**Pipe inspection crawler with camera arm**

**Who needs it**
- Builders of pipe-survey vans. They fit the crawler to their own cable reel and control desk, and repair it in their own workshops.
- Today they carry two complete crawlers, one for small and one for large pipes.

**What it is**
- A tethered, wheeled inspection crawler that carries a camera on a lifting arm.
- Volume: 150 a year.

**Where it works**
- Round pipes of 500 to 1000 mm, and flat-floored culverts.
- The same powered unit also works alone in pipes from 200 mm. The change is made at the roadside, without touching wiring or opening a sealed housing.
- Sewage and grit; IP68 in 5 m of water.

**Driving**
- Two speeds, chosen before launch: at least 0.16 and 0.24 m/s.
- Turns on the spot on flat concrete (grip 0.7) in either speed.
- Pulls 100 N of tether in the slower speed.

**Seeing**
- Camera within a tenth of the pipe's diameter from its axis.
- Full lift in 10 s; it stays up when power fails.
- The view turns endlessly round the pipe's axis and swings 120 degrees to each side, at 20 degrees a second or more.
- Own lighting, and a view astern of the tether.

**Size and handling**
- At most 25 kg, and 650 mm long with the camera lowered.
- Goes down the shaft on a rope.

**Must connect to**
- Tether: M28 x 1.5 ring and six contacts, a pair each for 48 V, RS-485 and balanced video.
- Supply: 80 W at most.
- Surface locators at 512 Hz, 640 Hz and 33 kHz.

# The design

**Where the camera has to be**

The camera height settles the layout. In a round pipe the tyres ride on their outer halves, so the pipe lifts the whole crawler. With 215 mm tyres whose shoulders stand 194.5 mm from the middle, that lift is about 250 − √(250² − 194.5²) − 7.5 = 85 mm in a 500 mm pipe. In a 1000 mm pipe the tread touches first, and the lift is about 33 mm.

The powered unit must also pass a 200 mm pipe, so its arm is short. 200 mm links move the camera from 9 to 160 mm above the unit's own axles.

The obvious way to large pipes is large wheels on the same axles. The end axles are 200 mm apart, so 215 mm tyres would collide. With the axles at tyre height and the same track, the camera would also reach only 107.5 + 160 + 33 = 300 mm in a 1000 mm pipe, 200 mm below its axis.

I therefore seat the small tractor in a passive carriage, with its axles 255 mm above the floor. The camera then travels from 264 to 415 mm. Meeting the tenth-of-diameter rule at both 500 and 1000 mm would take 152 mm of travel, and I have 151. At this height, though, the range lies some 50 mm too high for the smallest pipes. That misses the target there, while the largest pipes have that much in hand. So the tractor must sit 55 mm lower and its links be 20 mm longer, which raises the top of the travel by 20 × sin 44° = 14 mm; the side cases and the bridge have to be laid out anew for it. That puts the camera 100 − 55 = 45 mm high in a 500 mm pipe and 52 + 55 − 14 = 93 mm low in a 1000 mm one, and leaves a little for tyres that sag or wear.

**Handing the drive to the carriage**

Friction rollers under the small wheels would slip in sewage. Instead, each middle axle carries a flatted adapter, 19 mm across, which drops into a 20 mm fork on the carriage. Two deck pins 194 mm apart line up the axes, and four M6 screws from below hold the tractor. No wire crosses the joint. The small end wheels stay on and turn in the air; alone, the tractor runs on these four.

**Torque to turn on the spot**

At 22.7 kg, skidding round on flat concrete asks 0.7 × 111 N × 308/√(308² + 346²) × 0.1075 m = 5.6 N m a side, for a wheelbase of 308 and a track of 346 mm.

Two 26 mm gearmotors just fit abreast in the hull's 54 mm bay. Each gives 2.1 N m at 80 rpm. A 15:30 bevel pair makes that 3.8 N m at 40 rpm after losses. Five equal spur gears a side link the three axles.

The carriage multiplies this by 2.44 or 1.64. With 3 per cent lost in each chain stage, that is 8.7 or 5.9 N m a side, at 0.18 or 0.27 m/s.

**Two speeds inside a sealed case**

Swapping sprockets would mean opening the case at the roadside. Both stages therefore stay in mesh, 12:19 and 15:16. A sleeve with six face dogs on each side slides 4.4 mm between them. A knob on top turns a crank through a torsion spring, so it goes home even when the dogs meet tip to tip.

From the layshaft to each wheel is 182 mm. Gears that fit the leg would need at least three idlers each; one 04C chain does it. At peak, with one wheel taking everything, the chain pulls 7.92 N m / 13.27 mm = 597 N, against a minimum breaking load of 3.5 kN. A bowed spring blade on each strand takes up slack in both directions.

**Side cases and bridge**

Milled tubs would turn most of a large block into chips. Each case is instead a routed acetal core between two 3 mm laser-cut stainless plates, 24 mm thick in all. Turned spacers clamp it and dowel the plates. A 2 mm O-ring in each face of the core is squeezed 0.45 mm.

The bridge is welded from laser-cut 304 stainless. Its flange holes are drilled after welding, since heat would move them.

With the whole weight on one wheel, the 10 mm hexagon of its 316 shaft sees 223 N × 46.5 mm / 104 mm³ = 100 MPa in bending. The peak drive torque of 11.5 N m adds 61 MPa of shear, together √(100² + 3 × 61²) = 145 MPa, seven tenths of its 205 MPa yield.

**A heavy, dry hull**

Hull, lid and side covers are milled from brass, nickel-plated. Aluminium would weigh a third as much, and the tractor needs weight for grip when it works alone. A valve in the stern charges the hull with 0.5 bar of nitrogen, and its seals' sprung lips hold that in. The carriage has no overpressure, so its seals face the water. Seal tracks are hardened, ground 420, because grit would score 316.

Brass also shields a transmitter, so the coil sits outside in an ABS block, its axis along the pipe.

**An arm that keeps the camera level**

A single arm would tip the camera by 47 degrees over its travel. Two lower links and a channel-shaped upper one form a parallelogram. The head asks about 1.4 kg × 9.81 × 0.2 m = 2.7 N m.

A worm would need its own housing on the link shaft. An M10 x 1.5 screw lies flat under the lid and pushes two levers, 21.5 mm below their shaft. At the 10 N m limit it carries 465 N, most with the levers plumb and less at both ends of travel. The head's own load asks only 126 N, which at a thread friction of 0.1 takes about 0.1 N m of the motor's 0.35. The thread's 3 degree lead angle is below the friction angle, so it holds without power. A 100 N gas spring keeps the backlash to one side.

**Endless rotation**

Endless turning rules out a plain cable, so a six-way slip ring feeds a fork that turns in the barrel on two thin-section bearings. One small gearmotor rides in the fork and walks round a standing gear, 17:39. A second pans the head, 17:45. They give about 35 and 30 degrees a second.

A knock could strip these gearheads. Each axis has a friction clutch, estimated to slip at 0.45 N m, and seeks its zero again afterwards.

**Processes at 150 a year**

This volume doesn't carry casting tools. Plates are laser-cut, shafts turned from drawn hexagon bar, and housings milled or turned. The bearing seats of each gear or chain cover are bored in one set-up. Only the small tyres, 600 a year, have a mould. Motors, chains, bevels, seals, large tyres and optics are bought.

**Leads, assembly and service**

The head lead leaves the lid by a gland, runs inside the upper link and enters the carrier by another. Spare turns let the lid, the camera's back and the light open with their plugs still mated.

Each side case is stacked from its inner cover outward, with every endless chain laid round its two loose sprockets first. The cases are bolted to the bridge; then come hull, lift drive, arm, wheels, light and camera. The camera comes off by one hand-turned collar.

**Check against the brief**

- Pipes of 500 to 1000 mm: met. With the camera down, the light's top is about 433 mm above the invert of a 500 mm pipe. Nothing but the operator stops it being raised into the crown; that stays open until the controller limits the lift to the pipe's size.
- Flat-floored culverts: met; with the camera down it is 347 mm high and 407 mm wide.
- Alone from 200 mm: met with the arm down. The light's top stands 135 mm above the small wheels' floor, and the curve of the pipe lifts it by about 15 mm more.
- Roadside change: met, four screws.
- Camera within a tenth of the diameter: missed below about 560 mm. It is 100 mm high in a 500 mm pipe and 52 mm low in a 1000 mm pipe.
- Lift time and holding: met, about 7 s; the screw locks.
- View: met, endless and 135 degrees each way, at 30 degrees a second or more.
- Lighting: met, with three lamps ahead on the light, four in the camera's head and two astern.
- View astern: met with the arm raised. With it down, the lid and links hide the tether close behind. Small pipes keep it down, so a camera has to be added at the stern, unless the buyer, yet to be asked, can do without.
- Speeds: met, 0.18 and 0.27 m/s on the flat, and 0.17 and 0.25 m/s on the tyres' shoulders in a 500 mm pipe.
- Turning on the spot: met in the slow gear; to be tested in the fast one. There the rated torque has only 5 per cent in hand before seal drag, so a turn may draw on the motors' short peak. Grippier floors need the slow gear.
- Tether pull: met on flat concrete, where grip limits it to 0.7 × 223 = 156 N. A slimy floor with a grip below 0.45 gives less than 100 N. The buyer has to name the grip to count on; a low one calls for other tyres.
- Mass and length: met, 22.7 kg and 563 mm, or 583 mm with the longer links.
- IP68 at 5 m: to be tested, above all on the unpressurised carriage and camera.
- 80 W: missed as drawn. The drive motors' current limits alone allow 77 W, the lift motor's 10 W, and cameras, lamps and camera motors take about 10 W. The control board needs a current sensor on the 48 V line, so that the controller slows the drive motors before the whole passes 80 W; then to be tested.
- Locator: to be tested; the brass around the coil weakens 33 kHz most.
- Tether connection: met, with an M28 x 1.5 thread and six contacts, a pair each for 48 V, RS-485 and video.
- Rope: a hinged arm takes it. Its pivot lies ahead of the weight, so the crawler hangs tail down at a slant; to be tested in a shaft. At rest each arm screw carries 222.7 / 2 = 111 N; what jerks add has to be worked out first.
- Volume: not shown yet; the machine hours for 150 a year have to be added up.
- Workshop repair: screws open the housings, but a way to free what retaining compound holds is still to be laid down.

One more hazard is open: the wheels have no mechanical brake, only shorted motors. Their drivers short them only under power; with these alone, the crawler could roll down a steep pipe onto someone at a manhole after a power cut or a stop. A relay on the control board must therefore short them whenever the supply is off. Its coil has to hang on the tether's 48 V, ahead of a diode that keeps rolling motors from holding it in. A test on a slope has to show whether the creep that remains calls for brakes as well.

The model that follows doesn't have the lower tractor with its longer lift, the relay with its diode, the current sensor or a stern camera yet. These changes, the camera only if the buyer needs it, and the slope test hold up release.

design.py (build123d, millimetres) builds the pieces and their assembly, and ends with product, the parts list, where each made piece names the folder of its shop programs. Its other words: bodies: what moves as one, the first standing still; joins: how the copies of a body hold; joints: a tree, each at 0 in the pose drawn; stops: copies that meet at the end of a range; loops: pins that close a linkage; couples: gears, screws, belts and cables; followers: pushed along until they touch; rolls: how it runs on the floor; springs: their two ends; cables: drawn only; order: each copy with the way it comes from, and how far; show: about six seconds of the product at work; along: threaded on before the wire is fixed; yearly: how many are made in a year; spec: the ratings, loads, sizes and flows of such a product; drives: what moves each axis; tools: tool points with their payload. Part 1 of 5:

FILE: design.py
"""Pipe inspection crawler: six-wheel tractor with elevator, camera and light, on its two-speed carriage."""

import math
from contextlib import contextmanager

from build123d import *

# The camera looks along -y; +x is the crawler's left.

# ---- fits and standards
EDGE = 0.3  # lead-in of turned edges and seats
RUN, PRESS = 0.04, 0.02  # running play and interference, on the shaft
FINE_PRESS = 0.006  # journals k5, whose bearings are pressed on at the bench; the others are h5 push fits
BOND = 0.02  # play for retaining compound
END_FLOAT = 0.4  # behind the outer bearing of each shaft, which slides in its seat
HEX_PLAY = 0.05  # broached hexagons over the drawn bar
GASKET, GASKET_FREE = 0.5, 0.6  # squeezed and as cut
SQUEEZE = (GASKET_FREE - GASKET) / 2  # by each face
CASE_CORD, CASE_GROOVE = 2, (2.6, 1.5)  # the side cases' O-rings, squeezed 0.45 when the plates lie on the spacers
PITCH = {1.6: 0.35, 2: 0.4, 2.5: 0.45, 3: 0.5, 4: 0.7, 5: 0.8, 6: 1, 10: 1.5, 18: 1, 28: 1.5, 36: 1.5, 64: 1}
SINK = 2.24  # ISO 10642 head over the thread's diameter
BUTTON = {2.5: (4.7, 1.4), 3: (5.7, 1.65), 4: (7.6, 2.2), 5: (9.5, 2.75), 6: (10.5, 3.3)}  # ISO 7380 heads
CAP_HEAD = {2: 3.8, 2.5: 4.5, 3: 5.5, 4: 7}  # ISO 4762 heads
KEY = {1.6: 0.9, 2: 1.3, 2.5: 1.5, 3: 2, 4: 2.5, 5: 3, 6: 4}
BEARINGS = {"6001": (12, 28, 8), "6800": (10, 19, 5), "6901": (12, 24, 6), "706": (6, 17, 6), "6710": (50, 62, 6), "MR128": (8, 12, 3.5)}
AXLE_SEAL, INPUT_SEAL, LIFT_SEAL = (15, 24, 5), (15, 21, 4), (10, 16, 4)
TRACK_L, TRACK_NOSE = 7.4, (13.4, 2)  # an axle seal's track and its 22 degree lead-in
SEAL_FLOOR, SEAL_WAY = 2.2, 18  # the shoulder under an axle seal: from the bearing, and its bore
BUSH_FLANGE = 1
O_RINGS = {"Selector": (8.2, 1), "Trunnion": (7.8, 1), "Head": (8, 1.5), "Barrel": (62.4, 1), "Socket": (19.3, 1.5),
           "Plug": (16.3, 1.5), "Neck": (22, 1.5)}  # bore and cord, squeezed 17 to 20 per cent
PORT_NECK, PORT_SEAT = 1.4, 1  # a screwed port's O-ring lies between a neck under and a seat over the thread's size
PORT_LEAD_IN = 0.4  # the seat's mouth is wider than the ring on its neck
ROTATE_SEAL = (53, 57.5, 3.4)  # sprung PTFE lips that drag 0.15 N m
LEAD_D, LIGHT_LEAD_D, SONDE_LEAD_D, SONDE_LEAD_X = 3, 2, 1.4, 1.1  # jacketed leads
GROMMET_D, GROMMET_FREE, GROMMET_L, LONG_GROMMET = 6, 6.8, 7.5, 12  # their sealing bushes: hole, size as moulded, lengths
STERN_HOLE, STERN_FLANGE, STERN_RECESS = 11, (16, 1.4), 1.2  # the tether lead's flanged grommet; its plug passes the hole
GLAND_THREAD, GLAND_HEX, GLAND_L, GLAND_IN = 10, 12, 13, 6  # the head lead's glands
BOARD_T = 1.6

# ---- carriage wheels
TYRE_D, TYRE_W, TYRE_WALL, TREAD_BLOCKS, TREAD_DEPTH = 215, 61, 7, 40, 3.5
WHEEL_X, WHEEL_Y, WHEEL_Z = 173, 154, TYRE_D / 2
RIM_SEAT, RIM_W = 100, 48  # seat of a 2.50-4 tyre
RIM_D, RIM_FLANGE, RIM_WELL, RIM_FLOOR = 118, 3, 82, 7
FLANGE_SCREW_R, HUB_SCREW_R = 45.5, 23
VALVE_D, VALVE_Z, VALVE_TURN = 8, 20, 60
HUB_D, HUB_L, HUB_PILOT, HUB_NOSE, HUB_RECESS = 57, 26, 32, 9, 5
BOSS_D = 32  # seal bosses, which reach into the hubs
DRIVE_HEX, SHAFT_HEX, LAY_HEX, END_HEX = 10, 13, 11, 8  # across flats
LOCK_D, LOCK_H, LOCK_L, LOCK_NECK, LOCK_TAP = 15, 3, 13, 5, 12
LOCK_WASHER, HUB_WASHER_D, HUB_WASHER_T = (6.5, 13.5, 2), 21, 1.5

# ---- side cases; w runs outward from the middle of a case
CASE_X, CORE_W, PLATE_T, CORE_INSET, FOOT_R = 102.5, 9, 3, 1.5, 36.5
PLATE_W, CORE_FACE = CORE_W + PLATE_T, CORE_W - 0.05
AXLE_Y, AXLE_Z, LAY_Z = -40, 255, 204.5
TOWER_TOP, TOWER_R = 283.5, 22
TOWER_L = math.hypot(AXLE_Y, AXLE_Z - LAY_Z)
TOWER_TURN = math.degrees(math.atan2(AXLE_Z - LAY_Z, AXLE_Y))
FRONT_COVE, REAR_COVE = (-115, 232, -45), (62, 263.5, -50)
CASE_ARCS = [(-WHEEL_Y, WHEEL_Z, FOOT_R), (0, 99, -40), (WHEEL_Y, WHEEL_Z, FOOT_R), REAR_COVE,
             (-31, TOWER_TOP - TOWER_R, TOWER_R), (-48, TOWER_TOP - TOWER_R, TOWER_R), FRONT_COVE]  # y, z, radius
SPACER_D, SPACER_R, SPACER_EAR, EAR_BLEND = 7.5, 33.5, 5.5, 8
SPACER_PILOT, TOWER_SPACER_D, TOWER_PILOT, PILOT_L = 5.5, 7, 5, 2.5  # the spacers' spigots dowel plates and covers together
BELLY_SPACER, FRONT_SPACERS, REAR_SPACERS, LEG_SLOPE = (0, 143), [(-92.5, 187.5), (-146, 151.5)], [(144, 152), (83.5, 187)], 26
SHIN_SPACER = (76, WHEEL_Z)  # halves the span under each leg, behind the tyre
SPACERS = [(*BELLY_SPACER, -90), *[(*p, 60) for p in REAR_SPACERS], *[(*p, 124) for p in FRONT_SPACERS],
           *[(s * SHIN_SPACER[0], SHIN_SPACER[1], -90 - s * LEG_SLOPE) for s in (-1, 1)],
           *[(s * WHEEL_Y + SPACER_R * math.cos(math.radians(way)), WHEEL_Z + SPACER_R * math.sin(math.radians(way)), way)
             for s in (-1, 1) for way in (90 - 90 * s, -90 - s * LEG_SLOPE)]]  # y, z, way of the notch
LAY_ROOM, LEG_ROOM, LOW_ROOM, HIGH_ROOM, INPUT_ROOM, SLEEVE_ROOM = 17.3, 24.3, 23.2, 20.2, 19, 13.5  # radii round the chains
GROOVE_LAND = 1.3  # the least wall beside the O-ring
COVER_R, COVER_SCREW, COVER_POCKET, COVER_T, COVER_TOP = 28.5, 27, 6, 9, 13
RIB_LAY, RIB_INPUT, RIB_W = 19, 14, 20
INPUT_BOSS_D, INPUT_BOSS, INPUT_BEVEL, COVER_STEP = 40, 16.3, 2, 0.7
FLOOR_W = PLATE_W + COVER_POCKET
CAP_D, CAP_SPIGOT, CAP_IN, CAP_T, CAP_CROWN, CAP_DOME, CAP_SCREW_R, HOUSING_L = 49, 34, 5, 3, 26, 5.5, 20, 11
HUB_W = PLATE_W - CAP_IN

# ---- chain drive and selector
CHAIN_PITCH, ROLLER_D, CHAIN_H, CHAIN_IN, CHAIN_MID, CHAIN_OUT, CHAIN_PIN, CHAIN_W, TOOTH_W = 6.35, 3.3, 6, 3.1, 4.8, 6.4, 2.3, 7.9, 2.8  # ISO 606, 04C
LOW_TEETH, LAY_LOW_TEETH, HIGH_TEETH, LAY_HIGH_TEETH = 12, 19, 15, 16  # 2.4:1 and 1.6:1 to the wheels
LAY_TEETH, WHEEL_TEETH = 13, 20  # each pair of shafts stands 0.3 to 0.7 short of a taut chain; a bowed blade on each strand takes that up
BLADE_T, BLADE_BEND, BLADE_FLAT, BLADE_TIP, BLADE_NOTCH, HOOK_TURN, SKI_TURN = 0.2, 1, 1.5, 0.3, (3.2, 2.6), 150, 15
TOWER_BLADE, LEG_BLADE = (12, 38, 27, 8.6), (56, 108, 20, 17.6)  # hook from the layshaft, radius and half angle of the bow as fitted, width
TOWER_BLADE_FREE, LEG_BLADE_FREE = 55, 70  # degrees that they are rolled further than they sit: 4.5 and 2.5 N
LOW_DRIVE = (LAY_LOW_TEETH, LOW_TEETH, (AXLE_Y, AXLE_Z - LAY_Z), 36, (LOW_ROOM, INPUT_ROOM), TOWER_BLADE)  # teeth, teeth, second centre, links, room, blade
HIGH_DRIVE = (LAY_HIGH_TEETH, HIGH_TEETH, (AXLE_Y, AXLE_Z - LAY_Z), 36, (HIGH_ROOM, INPUT_ROOM), TOWER_BLADE)
LEG_DRIVE = (LAY_TEETH, WHEEL_TEETH, (WHEEL_Y, WHEEL_Z - LAY_Z), 74, (LAY_ROOM, LEG_ROOM), LEG_BLADE)
CHAIN_STEP, SPROCKET_HUB = 8.8, 17
SLEEVE_D, SLEEVE_L, SLEEVE_GROOVE, THROW, CRANK_PIN = 24, 5.6, 18, 2.2, 3
DOGS, DOG_ANGLE, DOG_BORE, DOG_H = 6, 25, 16, 2  # face dogs with 10 degrees of backlash
DOG_ROOT = SLEEVE_L / 2 + THROW + DOG_H
CRANK_Z, CRANK_DISC, CRANK_T, CRANK_ARBOR, CRANK_JOURNAL, CRANK_L = 269.5, 9, 2, 4.4, 3, 13.5
SPINDLE_D, SPINDLE_STEM, SPINDLE_FLANGE, SPINDLE_HUB, SPINDLE_SEAL, SELECTOR_ROOF, SELECTOR_STOP = 10, 6, 17.5, 12.4, 9.3, 271, 8
SPINDLE_LEAD_IN = (1.5, 14)  # length and angle of the cone by which the spindle's O-ring enters its bore from below
COIL_WIRE, COIL_R, COIL_TURNS, COIL_PITCH, COIL_LEG, COIL_ROOM = 0.6, 2.8, 7, 0.7, 1.6, (7, 7)  # the selector's torsion spring
KNOB_D, KNOB_SKIRT, KNOB_H, KNOB_SCREW, WASHER_GAP, SPRING_FREE = 11, 16.5, 9, 5.5, 0.6, 1.2
KNOB_Z = TOWER_TOP - CORE_INSET + WASHER_GAP

# ---- locators, bridge and deck
LOCATOR_D, LOCATOR_TIP, LOCATOR_SLOT, LOCATOR_DEEP, LOCATOR_T, LOCATOR_L = 36, 60, 20, 9.5, 13.5, 19.4
LOCATOR_NOSE, LOCATOR_ROOT = (13.7, 1.2), 0.5  # 28 degree lead-in for the input seal; radius under the jaws
ADAPTER_D, ADAPTER_L, ADAPTER_COLLAR = 32, 13, 1.5
ADAPTER_LEAD_IN, ADAPTER_PLAY = 2.5, 0.5
BRIDGE_X = CASE_X - PLATE_W - COVER_TOP
DECK_Z, DECK_T, DECK_FRONT, DECK_REAR, DECK_NOSE = 220, 4, -138, 78, 31
ARCH_Z, ARCH_FOOT, RIB_X, BRIDGE_HALF = 199, 175, 7, 21
BRIDGE_SCREWS = [(-14, 5), (14, 5), (-9, -22.5), (9, -22.5)]  # y and z from the layshaft
BRIDGE_HOLE = 4.1  # drilled after welding, in one jig with the holes of the deck pins
DECK_PINS, DECK_PIN, DECK_PIN_L = [(0, -128), (0, 66)], 6, 10
DECK_BOLTS = [(x, y) for x in (-20, 20) for _, y in DECK_PINS]

# ---- tractor; heights count from its axles
AXLE_STEP = 100
AXLES = {"front": AXLE_Y - AXLE_STEP, "middle": AXLE_Y, "rear": AXLE_Y + AXLE_STEP}
IDLERS = {"front": AXLE_Y - AXLE_STEP / 2, "rear": AXLE_Y + AXLE_STEP / 2}
HULL_X, HULL_FRONT, HULL_REAR, HULL_TOP, HULL_BEVEL = 35, -170, 98, 30, 2
HULL_BOTTOM = DECK_Z + DECK_T - AXLE_Z
CRADLE_X, CRADLE_BACK, CRADLE_FLOOR, CRADLE_COVE = 26, -121, -15, 5
BAY_X, BAY_FRONT, BAY_REAR, BAY_FLOOR, BAY_R, BAY_STEP, BAY_SHELF = 27, -113, 90, -27, 8.5, 56, -19
POST_D, POST_TOP = 6.5, -24
CONTROL_Y, CONTROL_L, POWER_Y, POWER_L, BOARD_W = -62, 96, 21, 62, 50
CONTROL_HOLES = [(x, y) for x in (-11, 11) for y in (-34, 40)]
POWER_HOLES = [(x, y) for x in (-11, 11) for y in (-16, 18)]
SIDE_X, SIDE_T, SIDE_REAR, SIDE_R, SIDE_BOSS = HULL_X + GASKET, 8.5, 92, 6, 19.5
SIDE_SCREWS = [(y, z) for y in (-163.5, -115, -65, -15, 35, 85.5) for z in (-23.5, 23.5)]
SIDE_PINS, SIDE_PIN_L = [(-115, 18), (35, -18)], 10
SIDE_PIN_DEEP = SIDE_PIN_L / 2 + 0.5
SIDE_PIN_SLOT = 0.6  # the cover takes its rear dowel in a slot, this much longer than wide, that points at the front one
GEAR_MODULE, GEAR_TEETH, GEAR_W, GEAR_ROOM, GEAR_GAP, IDLER_PIN, IDLER_BORE = 1.25, 40, 6, 26.9, 6.8, 8, 10
HUB_X, AXLE_END, SMALL_SHOULDER = 56, 62.5, 55.3
SMALL_D, SMALL_X, SMALL_W, SMALL_RIM, SMALL_FACE, SMALL_HUB_L, SMALL_BLOCKS = 86, 45.5, 15.5, 72, 50, 17.5, 24
MOTOR_X, MOTOR_Y, MOTOR_D, MOTOR_BOSS, MOTOR_SCREW_R, MOTOR_SHAFT = 13.5, -8.5, 26, 12, 9.5, 6
MOTOR_LENGTHS, LIFT_MOTOR_LENGTHS = (36, 42, 10), (26, 32, 8)  # gearhead, motor, encoder
BULKHEAD_T, BULKHEAD_H, BULKHEAD_SCREW_Z, BULKHEAD_WEB, TETHER_Z = 14.5, 16, 12.5, 5.5, 7
PINION_TEETH, CROWN_TEETH, BEVEL_FACE, CROWN_BACK = 15, 30, 5, 26.5  # module 1
PINION_SEAT = MOTOR_Y - BULKHEAD_T - AXLE_Y  # from the apex to the pinion's own bearing
SONDE_W, SONDE_H, SONDE_T, SONDE_Z, SONDE_SCREW = 33, 30, 13, 7, 10.5
SONDE_COIL, SONDE_DEEP = (15, 8), 10.3  # its axis lies along the pipe
VALVE_AT = (23.5, 20)  # fill valve in the stern
TAIL_Y, TAIL_Z, TAIL_SWING, TAIL_BASE, TAIL_FORK, TAIL_HALF, TAIL_R = 113, 5, 22, 3, 12, 17, 11.5
TAIL_D, TAIL_NOSE, TAIL_L, TAIL_PIN, TAIL_CAP_T, TAIL_CAP_SCREW, INSERT_D = 36, 28, 38, 6, 2, 8, 16
TAIL_SCREWS = [(x, z) for x in (-7, 7) for z in (-15, 15)]
TAIL_BORE, TAIL_ROOM, TAIL_SEAT, POTTING_Z = 9, 14, 24, 6
INSERT_FLAT, INSERT_WAY, PLUG_INSERT_L, SOCKET_INSERT_L = 6, 11, 6, 10  # a flat clocks each insert, and it seats on a shoulder round this bore
ARM_Y, ARM_Z, ARM_T, ARM_TIP, ARM_SLOPE, ROPE_PLATE, ARM_LUG_X, ARM_PIN, ARM_NOSE = -100, 41, 3, (160, 42), 6, 34, 27.5, 8, 9

# ---- lid and elevator
LID_Z, LID_FLANGE, LID_SPINE, LID_PLINTH, LID_HUMP, LID_CHEEK, LID_X = HULL_TOP + GASKET, 33.5, 35, 38, 52, 63, 19.5
LID_SCREWS = [(s * x, y) for s in (-1, 1) for x, y in ((22, -117), (31, -78), (31, -45), (31, -2), (31, 47), (26, 94))]
LIFT_Y, LIFT_Z, LINK_L, LINK_CRANK = 31, 42, 200, 3
LIFT_POSE, LIFT_LOW, LIFT_HIGH = 40, -3.4, 44  # 151 of travel at the camera
UPPER_BACK, UPPER_UP = 38, 13  # the upper link's pivots from the lower ones
LINK_X, LINK_T, LINK_W, LINK_BUSH = LID_X + BUSH_FLANGE, 3, 12, (6, 8, 4, 12)
CHANNEL_X, CHANNEL_WALL, CHANNEL_TOP, CHANNEL_WEB, CHANNEL_BUSH = 13, 4, 11.5, 2.5, (5, 7, 5, 11)
CHEEK_X = CHANNEL_X + BUSH_FLANGE + 0.1
SHROUD_X = CHANNEL_X + 1  # the raised middle of the upper link
CHEEK_ARCH, CHEEK_STEP = (76, 42, 18.5), (90, 57.5)
STRUT_X, STRUT_FOOT, STRUT_HEAD, STRUT_D, STRUT_ROD, STRUT_TUBE, STRUT_PIN = 1.5, (54, 51.5), (135, 2.7), 12, 4, 80, 4
STRUT_L, STRUT_STROKE, STRUT_FORCE = 130, 20, 100  # always helps, and never outweighs the head
LINK_HUB, LINK_WASHER, LINK_TAP = (15, 7), (4.3, 12, 1), 6.5  # ISO 7093 washer; the hub, behind the lowering bar, makes the hexagon 10 long
LIFT_SEAL_X, LIFT_RAMP = 18.7, 30  # the seals' outer face, and the slope on which their lips climb from the hexagons' flats
LEAD_X, LID_GLAND = -6.7, (-1.5, 69)
LID_LOOP = [(-14, -75), (-14, -98), (14, -98), (14, -75)]  # service loop of the lift lead
LEAD_PINS, FINE_PIN = [(30, 2.5), (167, -6)], 3  # with the strut's pin they keep the lead in the channel
LIFT_THREAD, SCREW_Z, SCREW_HALF, SCREW_NECK, SCREW_RUN, SCREW_COLLAR = 10, 20.5, 24, 8, 16, (11.5, 5)  # self-locking lead screw
NUT_D, NUT_TRUNNION, LEVER_IN, LEVER_OUT, LEVER_HUB, LEVER_PRONG, LEVER_L = 18, 14, 6, 10, 16, 4.5, 26
LEVER_ARM, LEVER_PLUMB = LIFT_Z - SCREW_Z, 20  # the levers hang plumb at this angle of the elevator
MAGNET, SENSOR_X, SENSOR_W, SENSOR_HOLES = (4, 2), -14.5, 6, [(0, 6), (0, 11)]  # home switch
MAGNET_FLOOR = MAGNET[1] + 0.5 - LEVER_OUT
BLOCK_T, BLOCK_X, BLOCK_LOW, BLOCK_BELLY, BLOCK_WEB, BLOCK_SCREW, BLOCK_SEAT = 10.5, 18.5, 7, 10.5, 2.3, 14.5, 4.5
BLOCK_TONGUE, TONGUE_RECESS = (15, 2.5, 1.3), 1.5  # wide, thick and high: it hooks into the lid and carries the screw's thrust
LIFT_SHIM = (11, 17, 0.3)  # DIN 988; its thickness is chosen to leave the screw's bearings no end play
LIFT_MOTOR_D, LIFT_MOTOR_BOSS, LIFT_MOTOR_SCREW, LIFT_MOTOR_SHAFT, LIFT_BUSH = 22, 10, 8.5, 4, (10, 13, 4)

# ---- carrier, camera and light: x across, y up from the camera's axis, z ahead of the carrier's face
CARRIER_BOTTOM, CARRIER_TOP, CARRIER_BACK, CARRIER_TAIL, CARRIER_SHELF = -19, 39.5, -33, -51, 22
PIVOT_UP, PIVOT_BACK = 21, 4.5
CARRIER_SEAM, CARRIER_X, CARRIER_BROW, BROW_NOTCH = 7.5, 19, 4, 3.2
INLET_UP, INLINE, INLINE_UP = 30, (6, 12), 7  # where the head lead enters, and the plugs in the junction room
HEAD_PLUG, LIGHT_PLUG = (-3.2, -18.5), (3.2, -21.5)
PANEL_FRONT, PANEL_T, PANEL_X = -11, 2, 18
PANEL_SCREWS, TEST_PORT = [(36.5, -48), (25, -48), (36.5, -15)], (-8.5, -14)
PLUG_Z, PLUG_THREAD, SPIGOT_D, COLLAR_THREAD, COLLAR_D, NECK_Z = -20, 18, 22, 36, 42, 5.7
SHANK_D, SHANK_STEP, SHANK_END, SHANK_SEAL, SHANK_SCREW, SHANK_BORE = 25, -6.5, -10.7, -8.7, -4, 10  # the socket in the carrier
KEY_FLAT, SPIGOT_END, THREAD_END, CONTACT_Z = 9.5, 15, 11, 13.5  # the key meets 8 before home, then the thread, then the pins
NECK_SEAT = (25.8, 1.2)
BARREL_D, BARREL_BACK, BARREL_FRONT, BARREL_THREAD, BARREL_NECK, BARREL_LIP = 68, 28.5, 58.5, 64, 30.7, 53.3
DRUM_BACK, DRUM_BORE, DRUM_FLOOR, DRUM_SCREW_R, DRUM_PLATE, DRUM_PILOT = 40.5, 41, 75, 22.75, 2.5, 1
BACKUP_T, BACK_FLOOR, BACK_PORT, BACK_PORT_D, BACK_PORT_SEAT, PORT_WASHER = 1, 30.5, (0, -26), 9.5, 24, (4.3, 9, 0.8)  # the port is for the leak test
CLUTCH_D, CLUTCH_T, CLUTCH_HUB, CLUTCH_SCREW_R, SUN_HUB, SUN_BORE = 40, 1.5, (21, 4), 24, 16, 13  # rotate clutch: slips at about 0.45 N m
CLUTCH_SPRING, CLUTCH_SPRING_FREE = (33.2, 39.6, 0.5, 1.9), 3.55  # wave washer for a 6203 bearing: bore, outside, sheet, height at 70 N
FINE_MODULE, FINE_PINION, SUN_TEETH, PAN_IDLER_TEETH, PAN_TEETH, SUN_Z, SUN_W = 0.5, 17, 39, 43, 45, 33.5, 3.5
ROTATE_MOTOR_R = FINE_MODULE * (FINE_PINION + SUN_TEETH) / 2
MICRO_SCREW, STANDOFF_L, STANDOFFS = 4.5, 5, [(-14.5, -3), (14.5, -3)]
SLIP_RING_D, SLIP_RING_L, SLIP_RING_Z, ROTOR_D, ROTOR_HOLE, PLUG_WAY = 12.5, 14, 37.5, 5, 11, (10, 3.4)  # its plug passes the plate's hole and the board's slot
RING_LOOP = [(0, 0, 60.5), (3, 19.5, 56), (20.5, 4, 52.5), (10.5, -3, 62)]  # 50 of spare lead
PAN_LOOP = [(-6, 11, 60), (-5, -3, 60), (-11, -14, 60), (-19, -5, 60)]  # spare, so that the camera board is plugged outside the barrel
IMAGER_LOOP = [(-9, 15, 58), (-9, 15, 65), (9, 15, 65), (9, 11, 73), (-14, 11, 73)]  # likewise
FORK_D, FORK_BACK, FORK_ROOT, FORK_TIP, FORK_IN, FORK_X, FORK_POCKET = 66, 59, 77, 121, 16, 26, 21.8
PAN_Z, PAN_SWING = 105, 135
PAN_STOP_R, PAN_LUG, HEAD_GLAND = 9, (FORK_POCKET + 0.3, FORK_POCKET + 1.5), (11.5, 0.75)
PAN_IDLER_Z = PAN_Z - FINE_MODULE * (PAN_TEETH + PAN_IDLER_TEETH) / 2
PAN_MOTOR_Z = PAN_IDLER_Z - FINE_MODULE * (PAN_IDLER_TEETH + FINE_PINION) / 2
PAN_PLATE_T, PAN_PLATE_SCREW = 1.5, 10.8
PAN_GEAR_X, PAN_GEAR_W, PAN_WEB, PAN_FLANGE, PAN_END = 23, 2.8, 1, (20, 0.9), 26.1  # pan clutch: slips at about 0.45 N m
PAN_SPRING, PAN_CLIP = (8.2, 16, 0.4, 0.6), (7.6, 0.8)  # DIN 2093 C 16: bore, outside, sheet, height at 140 N (0.9 free); DIN 471 8: groove, thickness
FORK_CAP_T = 3
FORK_NOTCH = (17.5, 23.5, 84, 99)  # from the middle, above the axis, from, to
FORK_CAP_SCREWS = [(y, s * z) for y, z in ((28, 13), (-10.5, 10.5)) for s in (-1, 1)]  # behind and above the pan axis
HEAD_R, HEAD_X, HEAD_SPLIT, HEAD_FRONT, HEAD_FLOOR, HEAD_ROOM, HEAD_SCREW = 27.5, 15.5, 10, 23, -13, (20, 31), 21.5
HEAD_GASKET, HEAD_GASKET_FREE, HEAD_LAND, LAMP_LEDGE = 1.25, 1.5, 23.8, 8.1  # the bezel stops on two lands of the head, clear of the lamp board
HEAD_FACE, HEAD_SCREWS = HEAD_SPLIT - HEAD_GASKET, [(0, -HEAD_SCREW), (0, HEAD_SCREW)]
IMAGER_SCREW, WINDOW_D, WINDOW_T, TRUNNION_SCREW, TRUNNION_FLAT = 11.5, 16, 2, 12.5, 14.1
HEAD_LAMPS, PORT_D, PORT_T, PORT_Z = [(x, y) for x in (-4.5, 4.5) for y in (-13.5, 13.5)], 7, 1.5, 19.5
LAMP_LOOP = [(5, -13, 1), (-7, -13, 1), (-7, -10, -6)]  # spare, so that the lamp board is plugged outside the head
LIGHT_PIPE = (5, 8.5)  # from each lamp to its window
LIGHT_LAMPS = [(-16, 57), (16, 57), (0, 68.5)]
LIGHT_R, LIGHT_ROOM, LIGHT_FRONT, LIGHT_FACE, LIGHT_WALL, LIGHT_BACK, LIGHT_END, LENS_D = 14.5, 8.6, 6, -4, -18, -33, -56, 17
LIGHT_SCREWS = [(-14.5, 71.5), (14.5, 71.5), (0, 46)]
LIGHT_BOLTS, LIGHT_BOLT_SEAT, LIGHT_LEAD_Z = [(-7.5, -12), (7.5, -12)], 72.5, -23
LIGHT_PLATE, POD_X, POD_LOW, POD_TOP, POD_SINK = -37, 18, 61.5, 82.5, 7
LIGHT_BOARD_SCREWS, BACK_EYE = [(-6.5, 53.5), (6.5, 53.5)], (0, 72)
REAR_LAMPS, REAR_BOARD_SCREWS = [(-19, 55.5), (19, 55.5)], [(-10.5, 64.5), (10.5, 64.5)]  # under the rear camera's pod
LIGHT_LOOP = [(0, 52, LIGHT_LEAD_Z), (19, 50, -22), (17, 63, -28), (7, 64, -27)]  # spare, so that the in-line plug reaches below the carrier
REAR_LOOP = [(14, 51, -20), (19, 70, -21)]  # spare, so that both boards are plugged outside the light's body

# ---- sockets on the boards, in each board's own plane
POWER_SOCKET = (0, -27.5)
CONTROL_SOCKETS = {"link": (0, 1), "tether": (-1, -19), "head": (20, -12), "lift": (-20, -12), "left": (20, -32), "right": (-20, -32),
                   "sonde": (0, -44), "home": (-10, -44)}
CAMERA_SOCKETS = {"ring": (0.5, 15.8), "rotate": (12, 6), "pan": (-12, 6), "head": (0, 9.5)}
LAMP_SOCKET, LIGHT_SOCKET, REAR_SOCKET = (0, -10), (0, 53), (0, 66)
REAR_FEED_SOCKET, REAR_EYE_SOCKET = (0, 59), (-10, 56)
SOCKET_H, FINE_SOCKET_H = 6, 4.25  # JST PH; SH and GH

LOW, HIGH, CUT = (Align.CENTER, Align.CENTER, Align.MIN), (Align.CENTER, Align.CENTER, Align.MAX), Mode.SUBTRACT
CENTRE = [(0, 0)]


# ======== sketches and features that many pieces share
def polar(r, angle, centre=(0, 0)):
    return centre[0] + r * math.cos(math.radians(angle)), centre[1] + r * math.sin(math.radians(angle))


def bolt_circle(r, count, start=0):
    return [polar(r, start + 360 * k / count) for k in range(count)]


def pair(x, y=0):
    return [(-x, y), (x, y)]


def closed(stretches):
    """A face from single points and three-point arcs, joined by straight lines."""
    stretches, edges = [[Vector(p) for p in s] for s in stretches], []
    for this, following in zip(stretches, stretches[1:] + stretches[:1]):
        if len(this) == 3:
            edges.append(Edge.make_three_point_arc(*this))
        if (this[-1] - following[0]).length > 1e-6:
            edges.append(Edge.make_line(this[-1], following[0]))
    face = Face(Wire(edges))
    return face if face.normal_at().Z > 0 else -face


def outline(corners):
    """A polygon; a corner's third number rounds it."""
    stretches = []
    for k, corner in enumerate(corners):
        p = Vector(corner[:2])
        if len(corner) == 2:
            stretches.append([p])
            continue
        a, b = [(Vector(corners[i % len(corners)][:2]) - p).normalized() for i in (k - 1, k + 1)]
        half, r = math.acos(a.dot(b)) / 2, corner[2]
        stretches.append([p + a * (r / math.tan(half)), p + (a + b).normalized() * (r / math.sin(half) - r), p + b * (r / math.tan(half))])
    return closed(stretches)


def oblong(x0, x1, y0, y1, r=0):
    return outline([(*p, r) if r else p for p in ((x0, y0), (x1, y0), (x1, y1), (x0, y1))])


def wrapped(circles):
    """Where a band laid anticlockwise round circles meets each, as an angle, and how far it turns on it."""
    normals = [math.degrees(math.atan2(b[1] - a[1], b[0] - a[0]) - math.acos((a[2] - b[2]) / math.dist(a[:2], b[:2])))
               for a, b in zip(circles, circles[1:] + circles[:1])]
    return [(normals[k - 1], (normals[k] - normals[k - 1]) % 360 - (360 if r < 0 else 0)) for k, (_, _, r) in enumerate(circles)]


def wrap(circles):
    """The outline of a band laid anticlockwise round circles (x, y, radius); a negative radius is a hollow."""
    return closed([[polar(r, start + turn * share, (x, y)) for share in (0, 0.5, 1)] for (x, y, r), (start, turn) in zip(circles, wrapped(circles))])


def disc(d, at=(0, 0)):
    return Pos(*at) * Face(Wire.make_circle(d / 2))


def corners_of(across_flats):
    return across_flats / math.cos(math.radians(30))


def hexagon(across_flats):
    return outline(bolt_circle(corners_of(across_flats) / 2, 6))


def flatted(d):
    """A motor shaft's section, with its flat toward +y."""
    high = d / 2 - 0.5
    wide = math.sqrt(d * d / 4 - high * high)
    return closed([[(-wide, high), (0, -d / 2), (wide, high)]])


def keyed(d, flat, play=0):
    """A round section that one flat, toward +y, clocks; its corners are those that a cutter leaves in the bore."""
    with BuildSketch(mode=Mode.PRIVATE) as section:
        add(disc(d - 2 * play) & oblong(-d, d, -d, flat - play))
        fillet(section.vertices().group_by(Axis.Y)[-1], 2.5)
    return section.sketch


def pad(face, start, end, plane=Plane.XY, mode=Mode.ADD):
    extrude(plane.offset(start) * face, end - start, dir=plane.z_dir, mode=mode)


def pocket(face, start, end, plane=Plane.XY):
    pad(face, start, end, plane, CUT)


def flats(face, start, end):
    """Mills a round piece down to this section."""
    pocket(disc(80) - face, start, end)


def steps(z, *stages):
    """Points (radius, z) of stages (diameter, end) or cones (diameter, diameter, end)."""
    points = []
    for *diameters, end in stages:
        points += [p for p in ((diameters[0] / 2, z), (diameters[-1] / 2, end)) if p not in points[-1:]]
        z = end
    return points


def turned(outside, inside=None, edge=EDGE):
    """Revolves a profile about z and chamfers its square edges; inside is a profile too, or a bore's diameter."""
    if not isinstance(inside, list):
        inside = steps(outside[0][1], (inside or 0, outside[-1][1]))
    ring, points = [Vector(p) for p in outside + inside[::-1]], []
    for before, p, after in zip(ring[-1:] + ring, ring, ring[1:] + ring[:1]):
        a, b = p - before, after - p
        if edge and p.X > 0 and a.normalized().cross(b.normalized()).Z > 0.999 and min(a.length, b.length) > 2.5 * edge:
            points += [p - a.normalized() * edge, p + b.normalized() * edge]
        else:
            points.append(p)
    revolve(Plane.XZ * closed([[p] for p in points]), Axis.Z)


def face_at(level, way=1, plane=Plane.XY):
    """A face at this level of the plane that looks along (1) or against (-1) its normal: gives the places of points on it."""
    return lambda points: [plane.location * Pos(u, v, level) * Rot(0 if way > 0 else 180, 0, 0) for u, v in points]


def drill(places, d, depth, sink=0):
    """Holes into the faces at these places; sink is a countersink's diameter."""
    mouth = [(d / 2, (d - sink) / 2), (sink / 2, 0)] if sink else [(d / 2, 0)]
    tool = Solid.revolve(Plane.XZ * outline([(0, 0), (0, -depth), (d / 2, -depth), *mouth]), 360, Axis.Z)
    add([place * tool for place in places], mode=CUT)


def seat(places, d, depth):
    drill(places, d, depth, d + 2 * EDGE)


def bearing_seat(number):
    """The bore, G7, into which a bearing's outer ring slides."""
    return BEARINGS[number][1] + BOND


def clearance(places, size, depth, sunk=False):
    d = {1.6: 1.8, 2: 2.2, 2.5: 2.7, 3: 3.4, 4: 4.5, 6: 6.6}[size]
    drill(places, d, depth, SINK * size if sunk else 0)


def tap(places, size, depth):
    """Blind tapped holes, drilled two pitches deeper than the thread."""
    core, end = (size - PITCH[size]) / 2, -depth - 2 * PITCH[size]
    tool = Solid.revolve(Plane.XZ * outline([(0, 0), (0, end), (core, end), (core, -depth), (size / 2, -depth), (size / 2, 0)]), 360, Axis.Z)
    add([place * tool for place in places], mode=CUT)


def rim_edges(part, level):
    """The outer edges of the flat faces at this z."""
    return [e for f in part.faces().filter_by(Plane.XY) if abs(f.center().Z - level) < 1e-4 for e in f.outer_wire().edges()]


def flank(module, teeth, backlash):
    """Radius and half angle of a 20 degree involute tooth: at its root, and at three points of the flank."""
    pitch_r, pressure = module * teeth / 2, math.radians(20)
    base, root, tip = pitch_r * math.cos(pressure), pitch_r - 1.25 * module, pitch_r + module

    def half(r):
        roll = math.acos(min(base / r, 1))
        return math.degrees((math.pi * module / 2 - backlash) / (2 * pitch_r) + math.tan(pressure) - pressure - math.tan(roll) + roll)

    start = max(base, root)
    return [(r, half(r)) for r in (root, start, (start + tip) / 2, tip)]


def gear(module, teeth):
    """A spur gear's outline with a tooth on +x, and a tenth of the module as backlash."""
    (root, root_half), *curve = flank(module, teeth, module / 10)
    stretches = []
    for k in range(teeth):
        a = 360 * k / teeth
        stretches += [[polar(root, a - root_half)], [polar(r, a - h) for r, h in curve],
                      [polar(r, a + h) for r, h in curve[::-1]], [polar(root, a + root_half)]]
    return closed(stretches)


def chain_radius(teeth):
    return CHAIN_PITCH / 2 / math.sin(math.pi / teeth)


def sprocket_tip(teeth):
    return round(2 * chain_radius(teeth) + ROLLER_D, 1)


def cut_sprocket(teeth, middle):
    """Roller seats with straight flanks, one of them on +x."""
    r, seat_r = chain_radius(teeth), ROLLER_D / 2 + 0.05
    gap = wrap([(r, 0, seat_r), (r + 3, 0, seat_r + 3 * math.sin(math.radians(28)))])
    add([Rot(0, 0, 360 * k / teeth) * Pos(0, 0, middle - TOOTH_W / 2) * Solid.extrude(gap, (0, 0, TOOTH_W)) for k in range(teeth)], mode=CUT)


def blade_seats(drive):
    """On both walls of a chain's room: the edge of the notch in which a blade is hooked, x along the wall and y toward the chain."""
    _, _, centre, _, (near, far), (hook, *_) = drive
    toward, slant = math.degrees(math.atan2(centre[1], centre[0])), math.degrees(math.asin((near - far) / math.hypot(*centre)))
    return [Rot(0, 0, toward) * Rot(flip, 0, 0) * Rot(0, 0, slant) * Pos(hook, -near) for flip in (0, 180)]


def chain_room(drive):
    """Seen from the side, about the layshaft."""
    (_, _, centre, _, (near, far), _), (wide, deep) = drive, BLADE_NOTCH
    with BuildSketch(mode=Mode.PRIVATE) as room:
        add(wrap([(0, 0, near), (*centre, far)]))
        add([place * wrap([(-wide / 2, wide / 2 - deep, wide / 2), (-wide / 2, wide, wide / 2)]) for place in blade_seats(drive)])
    return room.face()


def chain_circles(drive):
    """What a chain's pins run round: the layshaft's sprocket, a blade, the second sprocket, a blade."""
    first, second, centre, _, _, (_, bow, half, _) = drive
    middle = Pos(*polar(bow, half - 90, polar(BLADE_FLAT, half)))
    out, back = [(*tuple((place * middle).position)[:2], -math.hypot(bow + BLADE_T + CHAIN_H / 2, CHAIN_PITCH / 2)) for place in blade_seats(drive)]
    return [(0, 0, chain_radius(first)), out, (*centre, chain_radius(second)), back]


def chain_run(drive):
    """The pins of a chain, and the turn of the second sprocket on its hexagon."""
    (first, second, _, links, *_), circles = drive, chain_circles(drive)
    (on, turn1), _, (off, turn2), _ = wrapped(circles)
    wrap1, wrap2 = first * turn1 / 360, second * turn2 / 360
    run, start = (links - wrap1 - wrap2) / 2, -on * first / 360 % 1
    shift, turn = min((((start - wrap1 - run - (t - off) * second / 360 + 0.5) % 1 - 0.5, t) for t in range(0, 360, 60)), key=lambda s: round(abs(s[0]), 6))
    arcs = [Edge.make_three_point_arc(*[polar(r, a + t * share, (x, y)) for share in (0, 0.5, 1)]) for (x, y, r), (a, t) in zip(circles, wrapped(circles))]
    out, back = [Wire([Edge.make_line(arcs[k - 1] @ 1, arcs[k] @ 0), arcs[k], Edge.make_line(arcs[k] @ 1, arcs[k - 3] @ 0)]) for k in (1, 3)]

    def pin(s):
        for stretch, pitches in ((arcs[0], wrap1), (out, run + shift), (arcs[2], wrap2), (back, run - shift)):
            if s <= pitches:
                return tuple(stretch @ (s / pitches))[:2]
            s -= pitches

    return [pin(start + k) for k in range(links)], turn


# ======== carriage: side cases
FEET = pair(WHEEL_Y, WHEEL_Z)
TOWER_SHAFTS = [(0, 0), (TOWER_L, 0)]  # in a cover: layshaft and input shaft
COVER_SCREWS = [(x, s * COVER_SCREW) for x in (0, TOWER_L) for s in (-1, 1)]
TOWER_PLANE = Plane(Pos(0, LAY_Z) * Rot(0, 0, TOWER_TURN))
CAP_SCREWS = bolt_circle(CAP_SCREW_R, 3)
TOWER_SPACERS = [tuple(TOWER_PLANE.from_local_coords(p))[:2] for p in COVER_SCREWS]
END_SPACERS = [(y, z) for y, z, way in SPACERS if way % 180 == 0]
LAYSHAFT, IN_COVER = Pos(0, LAY_Z), Rot(0, 0, -TOWER_TURN)


def make_case_plate():
    top = face_at(PLATE_T)
    with BuildPart() as plate:
        with BuildSketch() as blank:
            add(wrap(CASE_ARCS))
            with Locations(*[Location((y, z), way + 180) for y, z, way in SPACERS]):
                Circle(SPACER_EAR)
            fillet([v for v in blank.vertices() if any(abs(math.dist((v.X, v.Y), s[:2]) - SPACER_EAR) < 1e-3 for s in SPACERS)], EAR_BLEND)
            add(LAYSHAFT * chain_room(LOW_DRIVE), mode=CUT)
        extrude(amount=PLATE_T)
        drill(top(FEET), CAP_SPIGOT, PLATE_T)
        drill(top(END_SPACERS), SPACER_PILOT, PLATE_T)
        drill(top([s[:2] for s in SPACERS if s[:2] not in END_SPACERS]), SPACER_PILOT + 0.2, PLATE_T)
        drill(top([(y + u, z + v) for y, z in FEET for u, v in CAP_SCREWS]), 3, PLATE_T)
        drill(top(TOWER_SPACERS), TOWER_PILOT, PLATE_T)
    return plate.part


def seal_line(grow=0):
    """The middle of a case's O-ring: outside the chains and the plate's window, and inside the spacers that stand in the wet."""
    (rear_top, front_top), clear = TOWER_SPACERS[2:], GROOVE_LAND + CASE_GROOVE[0] / 2
    notch, post = (SPACER_D + 0.5) / 2 + clear, TOWER_SPACER_D / 2 + clear
    circles = [(*FEET[0], LEG_ROOM + clear), (*BELLY_SPACER, -notch - 3), (*FEET[1], LEG_ROOM + clear), (*REAR_SPACERS[1], -notch), (*REAR_COVE[:2], REAR_COVE[2] - clear),
               (*rear_top, -post), (*polar(4, TOWER_TURN, (AXLE_Y, AXLE_Z)), 21), (*front_top, -post), (*FRONT_COVE[:2], FRONT_COVE[2] - 15)]
    return wrap([(y, z, r + grow) for y, z, r in circles])


SPINDLE_MOUTH = SPINDLE_D + 2 * SPINDLE_LEAD_IN[0] * math.tan(math.radians(SPINDLE_LEAD_IN[1]))


def make_case_core():
    """The wall round chains and selector, notched for the spacers and grooved for the O-rings."""
    (wide, deep), roof = CASE_GROOVE, [(AXLE_Y + y, SELECTOR_ROOF - 3.5, 3.5) for y in (9, -9)]
    with BuildPart() as core:
        with BuildSketch():
            add(wrap([arc if arc == REAR_COVE else (*arc[:2], arc[2] - CORE_INSET) for arc in CASE_ARCS]))  # flush where the groove passes a spacer
            add(disc(TOWER_SPACER_D + 4.5, TOWER_SPACERS[2]))
            for y, z, way in SPACERS:
                with Locations(polar(SPACER_D / 2, way, (y, z))):
                    SlotCenterToCenter(SPACER_D, SPACER_D + 0.5, rotation=way, mode=CUT)
            add([LAYSHAFT * Rot(0, flip, 0) * chain_room(LEG_DRIVE) for flip in (0, 180)], mode=CUT)
            add(wrap([(AXLE_Y, AXLE_Z - 4, SLEEVE_ROOM), *roof]), mode=CUT)
        extrude(amount=CORE_FACE, both=True)
        for way in (-1, 1):  # the groove, and a relief under the pins of the tower's chains
            for face in (seal_line(wide / 2) - seal_line(-wide / 2), TOWER_PLANE * wrap([(0, 0, LOW_ROOM - 1.5), (TOWER_L, 0, INPUT_ROOM - 1.5)])):
                pocket(face, way * (CORE_FACE - deep), way * CORE_FACE)
        drill(face_at(CORE_FACE)(TOWER_SPACERS), TOWER_SPACER_D + 0.2, 2 * CORE_FACE)
        top = face_at(-TOWER_TOP, -1, Plane.XZ)
        drill(top([(AXLE_Y, 0)]), SPINDLE_D, TOWER_TOP - SELECTOR_ROOF)
        with Locations(*face_at(-SELECTOR_ROOF, -1, Plane.XZ)([(AXLE_Y, 0)])):
            Cone(SPINDLE_MOUTH / 2, SPINDLE_D / 2, SPINDLE_LEAD_IN[0], align=LOW, mode=CUT)
        drill(top([(AXLE_Y - SELECTOR_STOP, 0)]), FINE_PIN - RUN, TOWER_TOP - SELECTOR_ROOF)
    return core.part


def blade(_, bow, half, width):
    """A chain tensioner: hooked in the wall at one end, it slides on a ski at the other, and lies flat while its strand pulls."""
    bend, edge = BLADE_BEND + BLADE_T / 2, polar(BLADE_T / 2, 90 + half)
    with BuildPart() as spring:
        with BuildSketch():
            with BuildLine():
                hook = JernArc(edge, polar(-1, half), bend, 90 - half)
                neck = PolarLine(hook @ 1, BLADE_TIP, -90)
                eye = JernArc(neck @ 1, neck % 1, bend, -HOOK_TURN)
                PolarLine(eye @ 1, BLADE_TIP, -90 - HOOK_TURN)
                rise = PolarLine(edge, BLADE_FLAT, half)
                arch = JernArc(rise @ 1, rise % 1, bow + BLADE_T / 2, -2 * half)
                fall = PolarLine(arch @ 1, BLADE_FLAT - (BLADE_BEND + BLADE_T) * math.tan(math.radians(half / 2)), -half)
                ski = JernArc(fall @ 1, fall % 1, bend, half + SKI_TURN)
                PolarLine(ski @ 1, BLADE_TIP, SKI_TURN)
            trace(line_width=BLADE_T)
        extrude(amount=width / 2, both=True)
    return spring.part


def make_tower_blade():
    return blade(*TOWER_BLADE)


def make_leg_blade():
    return blade(*LEG_BLADE)


def cover_outline(inset=0):
    lower = [(0, -26, 6), (16, -37, -10), (TOWER_L - 16, -37, -10), (TOWER_L, -26, 6)]  # screw ears and waist
    circles = [(0, 0, COVER_R), *lower, (TOWER_L, 0, COVER_R), *[(x, -y, r) for x, y, r in lower[::-1]]]
    return wrap([(x, y, r - inset) for x, y, r in circles])


def tower_seats(end_float=0):
    """For the bearings and for the spigots of the tower's spacers."""
    _, outside, width = BEARINGS["6800"]
    seat(face_at(COVER_POCKET, -1)(TOWER_SHAFTS), bearing_seat("6800"), width + end_float)
    drill(face_at(COVER_POCKET, -1)(TOWER_SHAFTS), outside - 3, width + END_FLOAT)
    seat(face_at(GASKET, -1)(COVER_SCREWS), TOWER_PILOT, PILOT_L + 1)


def make_cover_gasket():
    with BuildPart() as gasket:
        pad(cover_outline() - IN_COVER * chain_room(LOW_DRIVE), 0, GASKET_FREE)
        drill(face_at(GASKET_FREE)(COVER_SCREWS), TOWER_PILOT, GASKET_FREE)
    return gasket.part


def make_outer_cover():
    with BuildPart() as cover:
        pad(cover_outline(), GASKET, COVER_T)
        chamfer(rim_edges(cover, COVER_T), 1)
        neck = [(21, -RIB_W / 2 - 6, -6), (TOWER_L - 15, -RIB_W / 2 - 6, -6)]
        pad(wrap([(0, 0, RIB_LAY), *neck, (TOWER_L, 0, RIB_INPUT), *[(x, -y, r) for x, y, r in neck[::-1]]]), COVER_T, COVER_TOP)
        chamfer(rim_edges(cover, COVER_TOP), 1.5)
        pocket(IN_COVER * chain_room(LOW_DRIVE), 0, COVER_POCKET)
        tower_seats(END_FLOAT)
        clearance(face_at(COVER_T)(COVER_SCREWS), 3, COVER_T)
    return cover.part


def make_left_inner_cover():
    with BuildPart() as cover:
        add(make_right_inner_cover())
        mirror(about=Plane.XZ, mode=Mode.REPLACE)
    return cover.part


def make_right_inner_cover():
    inlet, bridge = TOWER_SHAFTS[1], face_at(COVER_TOP, 1, Plane(IN_COVER))
    with BuildPart() as cover:
        pad(cover_outline(), GASKET, COVER_T)
        pad(cover_outline(COVER_STEP), COVER_T, COVER_TOP)
        pad(disc(INPUT_BOSS_D, inlet), COVER_TOP, INPUT_BOSS)
        chamfer(rim_edges(cover, INPUT_BOSS), INPUT_BEVEL)
        pocket(IN_COVER * chain_room(HIGH_DRIVE), 0, COVER_POCKET)
        tower_seats()
        drill(face_at(INPUT_BOSS)([inlet]), INPUT_SEAL[0] + 1, INPUT_BOSS)
        seat(face_at(INPUT_BOSS)([inlet]), *INPUT_SEAL[1:])
        clearance(face_at(COVER_TOP)(COVER_SCREWS), 3, COVER_TOP, sunk=True)
        drill(bridge(BRIDGE_SCREWS[:2]), 4, COVER_TOP - COVER_POCKET)
        tap(bridge(BRIDGE_SCREWS[2:]), 4, 8.5)
    return cover.part


def spigoted(d, pilot, end):
    turned(steps(-end, (pilot - BOND, -CORE_W), (d, CORE_W), (pilot - BOND, end)), edge=0.2)

def make_case_spacer():
    end = CORE_W + PILOT_L
    with BuildPart() as spacer:
        spigoted(SPACER_D, SPACER_PILOT, end)
        drill(face_at(end)(CENTRE), 4, 2 * end)
    return spacer.part


TOWER_TAP = 7.5


def make_tower_spacer():
    """The screws of both covers go into it, and so clamp the tower."""
    end = PLATE_W + GASKET + PILOT_L
    with BuildPart() as spacer:
        spigoted(TOWER_SPACER_D, TOWER_PILOT, end)
        for way in (-1, 1):
            tap(face_at(way * end, way)(CENTRE), 3, TOWER_TAP)
    return spacer.part


def make_cap_gasket():
    with BuildPart() as gasket:
        pad(disc(CAP_D) - disc(CAP_SPIGOT + 0.3), 0, GASKET_FREE)
        clearance(face_at(GASKET_FREE)(CAP_SCREWS), 3, GASKET_FREE)
    return gasket.part


def make_bearing_cap():
    outside, width = bearing_seat("6001"), BEARINGS["6001"][2]
    with BuildPart() as cap:
        turned(steps(-CAP_IN, (CAP_SPIGOT - BOND, GASKET), (CAP_D, CAP_T), (CAP_D, CAP_CROWN, CAP_DOME)),
               steps(-CAP_IN, (outside, width - CAP_IN), (19, width - CAP_IN + 0.4), (0, CAP_DOME)))
        drill(face_at(CAP_DOME)(CAP_SCREWS), 8, CAP_DOME - CAP_T)
        clearance(face_at(CAP_T)(CAP_SCREWS), 3, CAP_T, sunk=True)
    return cap.part


def make_bearing_housing():
    outside, width = bearing_seat("6001"), BEARINGS["6001"][2]
    with BuildPart() as housing:
        turned(steps(-CAP_IN, (CAP_SPIGOT - BOND, GASKET), (CAP_D, CAP_T), (BOSS_D, CAP_DOME), (BOSS_D - 2, HOUSING_L)),
               steps(-CAP_IN, (outside, width - CAP_IN + END_FLOAT), (SEAL_WAY, width - CAP_IN + SEAL_FLOOR), (AXLE_SEAL[1], HOUSING_L)))
        clearance(face_at(CAP_T)(CAP_SCREWS), 3, CAP_T, sunk=True)
    return housing.part


# ======== carriage: transmission
HUB_FACE = WHEEL_X - RIM_W / 2 - HUB_L
WHEEL_SHOULDER = HUB_FACE + HUB_RECESS - HUB_WASHER_T - CASE_X
WHEEL_END = HUB_FACE + HUB_L + HUB_NOSE - LOCK_WASHER[2] - 0.5 - CASE_X
LOCATOR_W = LOCATOR_TIP + LOCATOR_L - CASE_X


def make_wheel_shaft():
    bore, _, width = BEARINGS["6001"]
    with BuildPart() as shaft:
        turned(steps(-HUB_W - width, (bore + FINE_PRESS, -HUB_W), (SHAFT_HEX + 3, HUB_W), (bore, WHEEL_END)))
        flats(hexagon(SHAFT_HEX), -HUB_W, HUB_W)
        flats(hexagon(DRIVE_HEX), WHEEL_SHOULDER, WHEEL_END)
        tap(face_at(WHEEL_END)(CENTRE), 6, LOCK_TAP)
    return shaft.part


def make_seal_track(stock=0):
    """Hardened and ground; slid in nose first once the seal is seated, so that the lips never meet the hexagon. stock is left for grinding."""
    (nose, lead), land = TRACK_NOSE, AXLE_SEAL[0]
    with BuildPart() as track:
        turned(steps(0, (nose, land + stock, lead * (1 + stock / (land - nose))), (land + stock, TRACK_L)), BEARINGS["6001"][0] + 2 * BOND - stock, 0)
    return track.part


def make_layshaft():
    bore, _, width = BEARINGS["6800"]
    with BuildPart() as shaft:
        turned(steps(-FLOOR_W - width, (bore + FINE_PRESS, -FLOOR_W), (LAY_HEX + 3, FLOOR_W), (bore, FLOOR_W + width)))
        flats(hexagon(LAY_HEX), -FLOOR_W, FLOOR_W)
    return shaft.part


def make_input_shaft():
    bore, _, width = BEARINGS["6800"]
    start = LOCATOR_W - 6.6
    with BuildPart() as shaft:
        turned(steps(start, (bore + FINE_PRESS, -DOG_ROOT), (SHAFT_HEX + 3, DOG_ROOT), (bore, FLOOR_W + width)))
        flats(hexagon(SHAFT_HEX), -DOG_ROOT, DOG_ROOT)
        flats(hexagon(END_HEX), start, LOCATOR_W)
        tap(face_at(start, -1)(CENTRE), 5, 10)
    return shaft.part


def cut_dogs(start, end, turn=0):
    """Leaves the dogs of a turned ring, one of them at this angle."""
    gap = outline([polar(r, a) for r, a in ((DOG_BORE / 2 - 0.3, DOG_ANGLE / 2), (SLEEVE_D, DOG_ANGLE / 2),
                                            (SLEEVE_D, 360 / DOGS - DOG_ANGLE / 2), (DOG_BORE / 2 - 0.3, 360 / DOGS - DOG_ANGLE / 2))])
    for k in range(DOGS):
        pocket(Rot(0, 0, turn + 360 * k / DOGS) * gap, start, end)


DOG_FLOOR = DOG_ROOT + 0.05


def input_sprocket_blank(teeth):
    middle, tips = 1.5 * CHAIN_STEP, DOG_FLOOR - DOG_H
    with BuildPart() as blank:
        turned(steps(tips, (SLEEVE_D, CORE_W), (SPROCKET_HUB, middle - TOOTH_W / 2), (sprocket_tip(teeth), middle + TOOTH_W / 2), (13.4, FLOOR_W - 0.05)),
               steps(tips, (DOG_BORE, DOG_FLOOR), (10.05, FLOOR_W - 0.05)))
    return blank.part


def input_sprocket(teeth):
    """Runs free on the input shaft until the sleeve's dogs enter between its own."""
    blank = input_sprocket_blank(teeth)
    with BuildPart() as sprocket:
        add(blank)
        cut_dogs(DOG_FLOOR - DOG_H, DOG_FLOOR, 180 / DOGS)
        cut_sprocket(teeth, 1.5 * CHAIN_STEP)
    return sprocket.part


def make_low_sprocket():
    return input_sprocket(LOW_TEETH)


def make_high_sprocket():
    return input_sprocket(HIGH_TEETH)


def fixed_sprocket(teeth, half, middle, across_flats):
    with BuildPart() as sprocket:
        turned(steps(-half, (SPROCKET_HUB, middle - TOOTH_W / 2), (sprocket_tip(teeth), middle + TOOTH_W / 2), (SPROCKET_HUB, half)))
        cut_sprocket(teeth, middle)
        pocket(hexagon(across_flats + HEX_PLAY), -half, half)
    return sprocket.part


def make_lay_sprocket():
    return fixed_sprocket(LAY_TEETH, CHAIN_STEP / 2, 0, LAY_HEX)


def make_large_lay_sprocket():
    return fixed_sprocket(LAY_LOW_TEETH, CHAIN_STEP / 2, 0, LAY_HEX)


def make_high_lay_sprocket():
    return fixed_sprocket(LAY_HIGH_TEETH, CHAIN_STEP / 2, 0, LAY_HEX)


def make_wheel_sprocket():
    return fixed_sprocket(WHEEL_TEETH, HUB_W - 0.05, CHAIN_STEP / 2, SHAFT_HEX)


def sleeve_blank():
    groove, face, tips = CRANK_PIN / 2 + 0.05, SLEEVE_L / 2, SLEEVE_L / 2 + DOG_H
    with BuildPart() as blank:
        turned(steps(-tips, (SLEEVE_D, -groove), (SLEEVE_GROOVE, groove), (SLEEVE_D, tips)), steps(-tips, (DOG_BORE, -face), (SHAFT_HEX - 0.6, face), (DOG_BORE, tips)))
    return blank.part


def make_sleeve():
    blank = sleeve_blank()
    with BuildPart() as sleeve:
        add(blank)
        pocket(hexagon(SHAFT_HEX + 2 * HEX_PLAY), -SLEEVE_L / 2, SLEEVE_L / 2)
        for way in (-1, 1):
            cut_dogs(way * SLEEVE_L / 2, way * (SLEEVE_L / 2 + DOG_H))
    return sleeve.part


def make_selector_crank():
    """Turned by the spindle through the coil, which presses the sleeve on until its dogs find their gaps."""
    tip = AXLE_Z + SLEEVE_GROOVE / 2 + 0.3 - CRANK_Z
    with BuildPart() as crank:
        turned(steps(-CRANK_T, (CRANK_DISC, 0), (CRANK_ARBOR, COIL_ROOM[1] - 0.5), (CRANK_JOURNAL - RUN, CRANK_L)), edge=0.2)
        pad(disc(CRANK_PIN, (THROW, 0)), tip, -CRANK_T)
        drill(face_at(-CRANK_T, -1)([(-COIL_R, 0)]), COIL_WIRE + 0.2, CRANK_T)
    return crank.part


SPINDLE_FOOT, SPINDLE_TOP, SPINDLE_FLAT = 0.1, KNOB_Z + KNOB_H - 1.5 - CRANK_Z, 4.5


def spindle_blank():
    journal = SPINDLE_D - 0.1
    with BuildPart() as blank:
        turned(steps(SPINDLE_FOOT, (SPINDLE_FLANGE, SELECTOR_ROOF - CRANK_Z), (journal, SPINDLE_SEAL - 0.7), (SPINDLE_D - 1.6, SPINDLE_SEAL + 0.7),
                     (journal, KNOB_Z - CRANK_Z), (SPINDLE_STEM - RUN, SPINDLE_TOP)),
               steps(SPINDLE_FOOT, COIL_ROOM, (CRANK_JOURNAL, CRANK_L + 1), (0, SPINDLE_TOP)))
    return blank.part


def make_selector_spindle():
    """Half of its flange is cut away, and meets the stop pin in low and in high gear."""
    blank, hub, lug, blend = spindle_blank(), SPINDLE_HUB / 2, FINE_PIN / 2, 1.6
    with BuildPart() as spindle:
        add(blank)
        flats(wrap([(0, 0, hub), (blend - lug, hub + blend + 0.01, -blend), (-lug - 1, SPINDLE_FLANGE, 1), (-SPINDLE_FLANGE, 0, 1),
                    (-lug - 1, -SPINDLE_FLANGE, 1), (blend - lug, -hub - blend - 0.01, -blend)]), 0, SELECTOR_ROOF - CRANK_Z)
        pocket(oblong(SPINDLE_STEM / 2 - 0.5, SPINDLE_D, -SPINDLE_D, SPINDLE_D), SPINDLE_TOP - SPINDLE_FLAT, SPINDLE_TOP)
        drill(face_at(COIL_ROOM[1], -1)([(-COIL_R, 0)]), COIL_WIRE + 0.2, COIL_LEG + 0.5)
    return spindle.part


def make_selector_knob():
    with BuildPart() as knob:
        turned(steps(0, (KNOB_SKIRT, 2.5), (KNOB_D, KNOB_H)), steps(0, (SPINDLE_STEM, KNOB_H - 1.5), (0, KNOB_H)))
        drill(face_at(KNOB_D / 2, 1, Plane.YZ)([(0, KNOB_SCREW)]), 3, KNOB_D / 2)
        pocket(wrap([(0, 0, 0.6), (KNOB_D, 0, 0.6)]), KNOB_H - 0.4, KNOB_H)  # pointer: outward in low gear, inward in high
    return knob.part
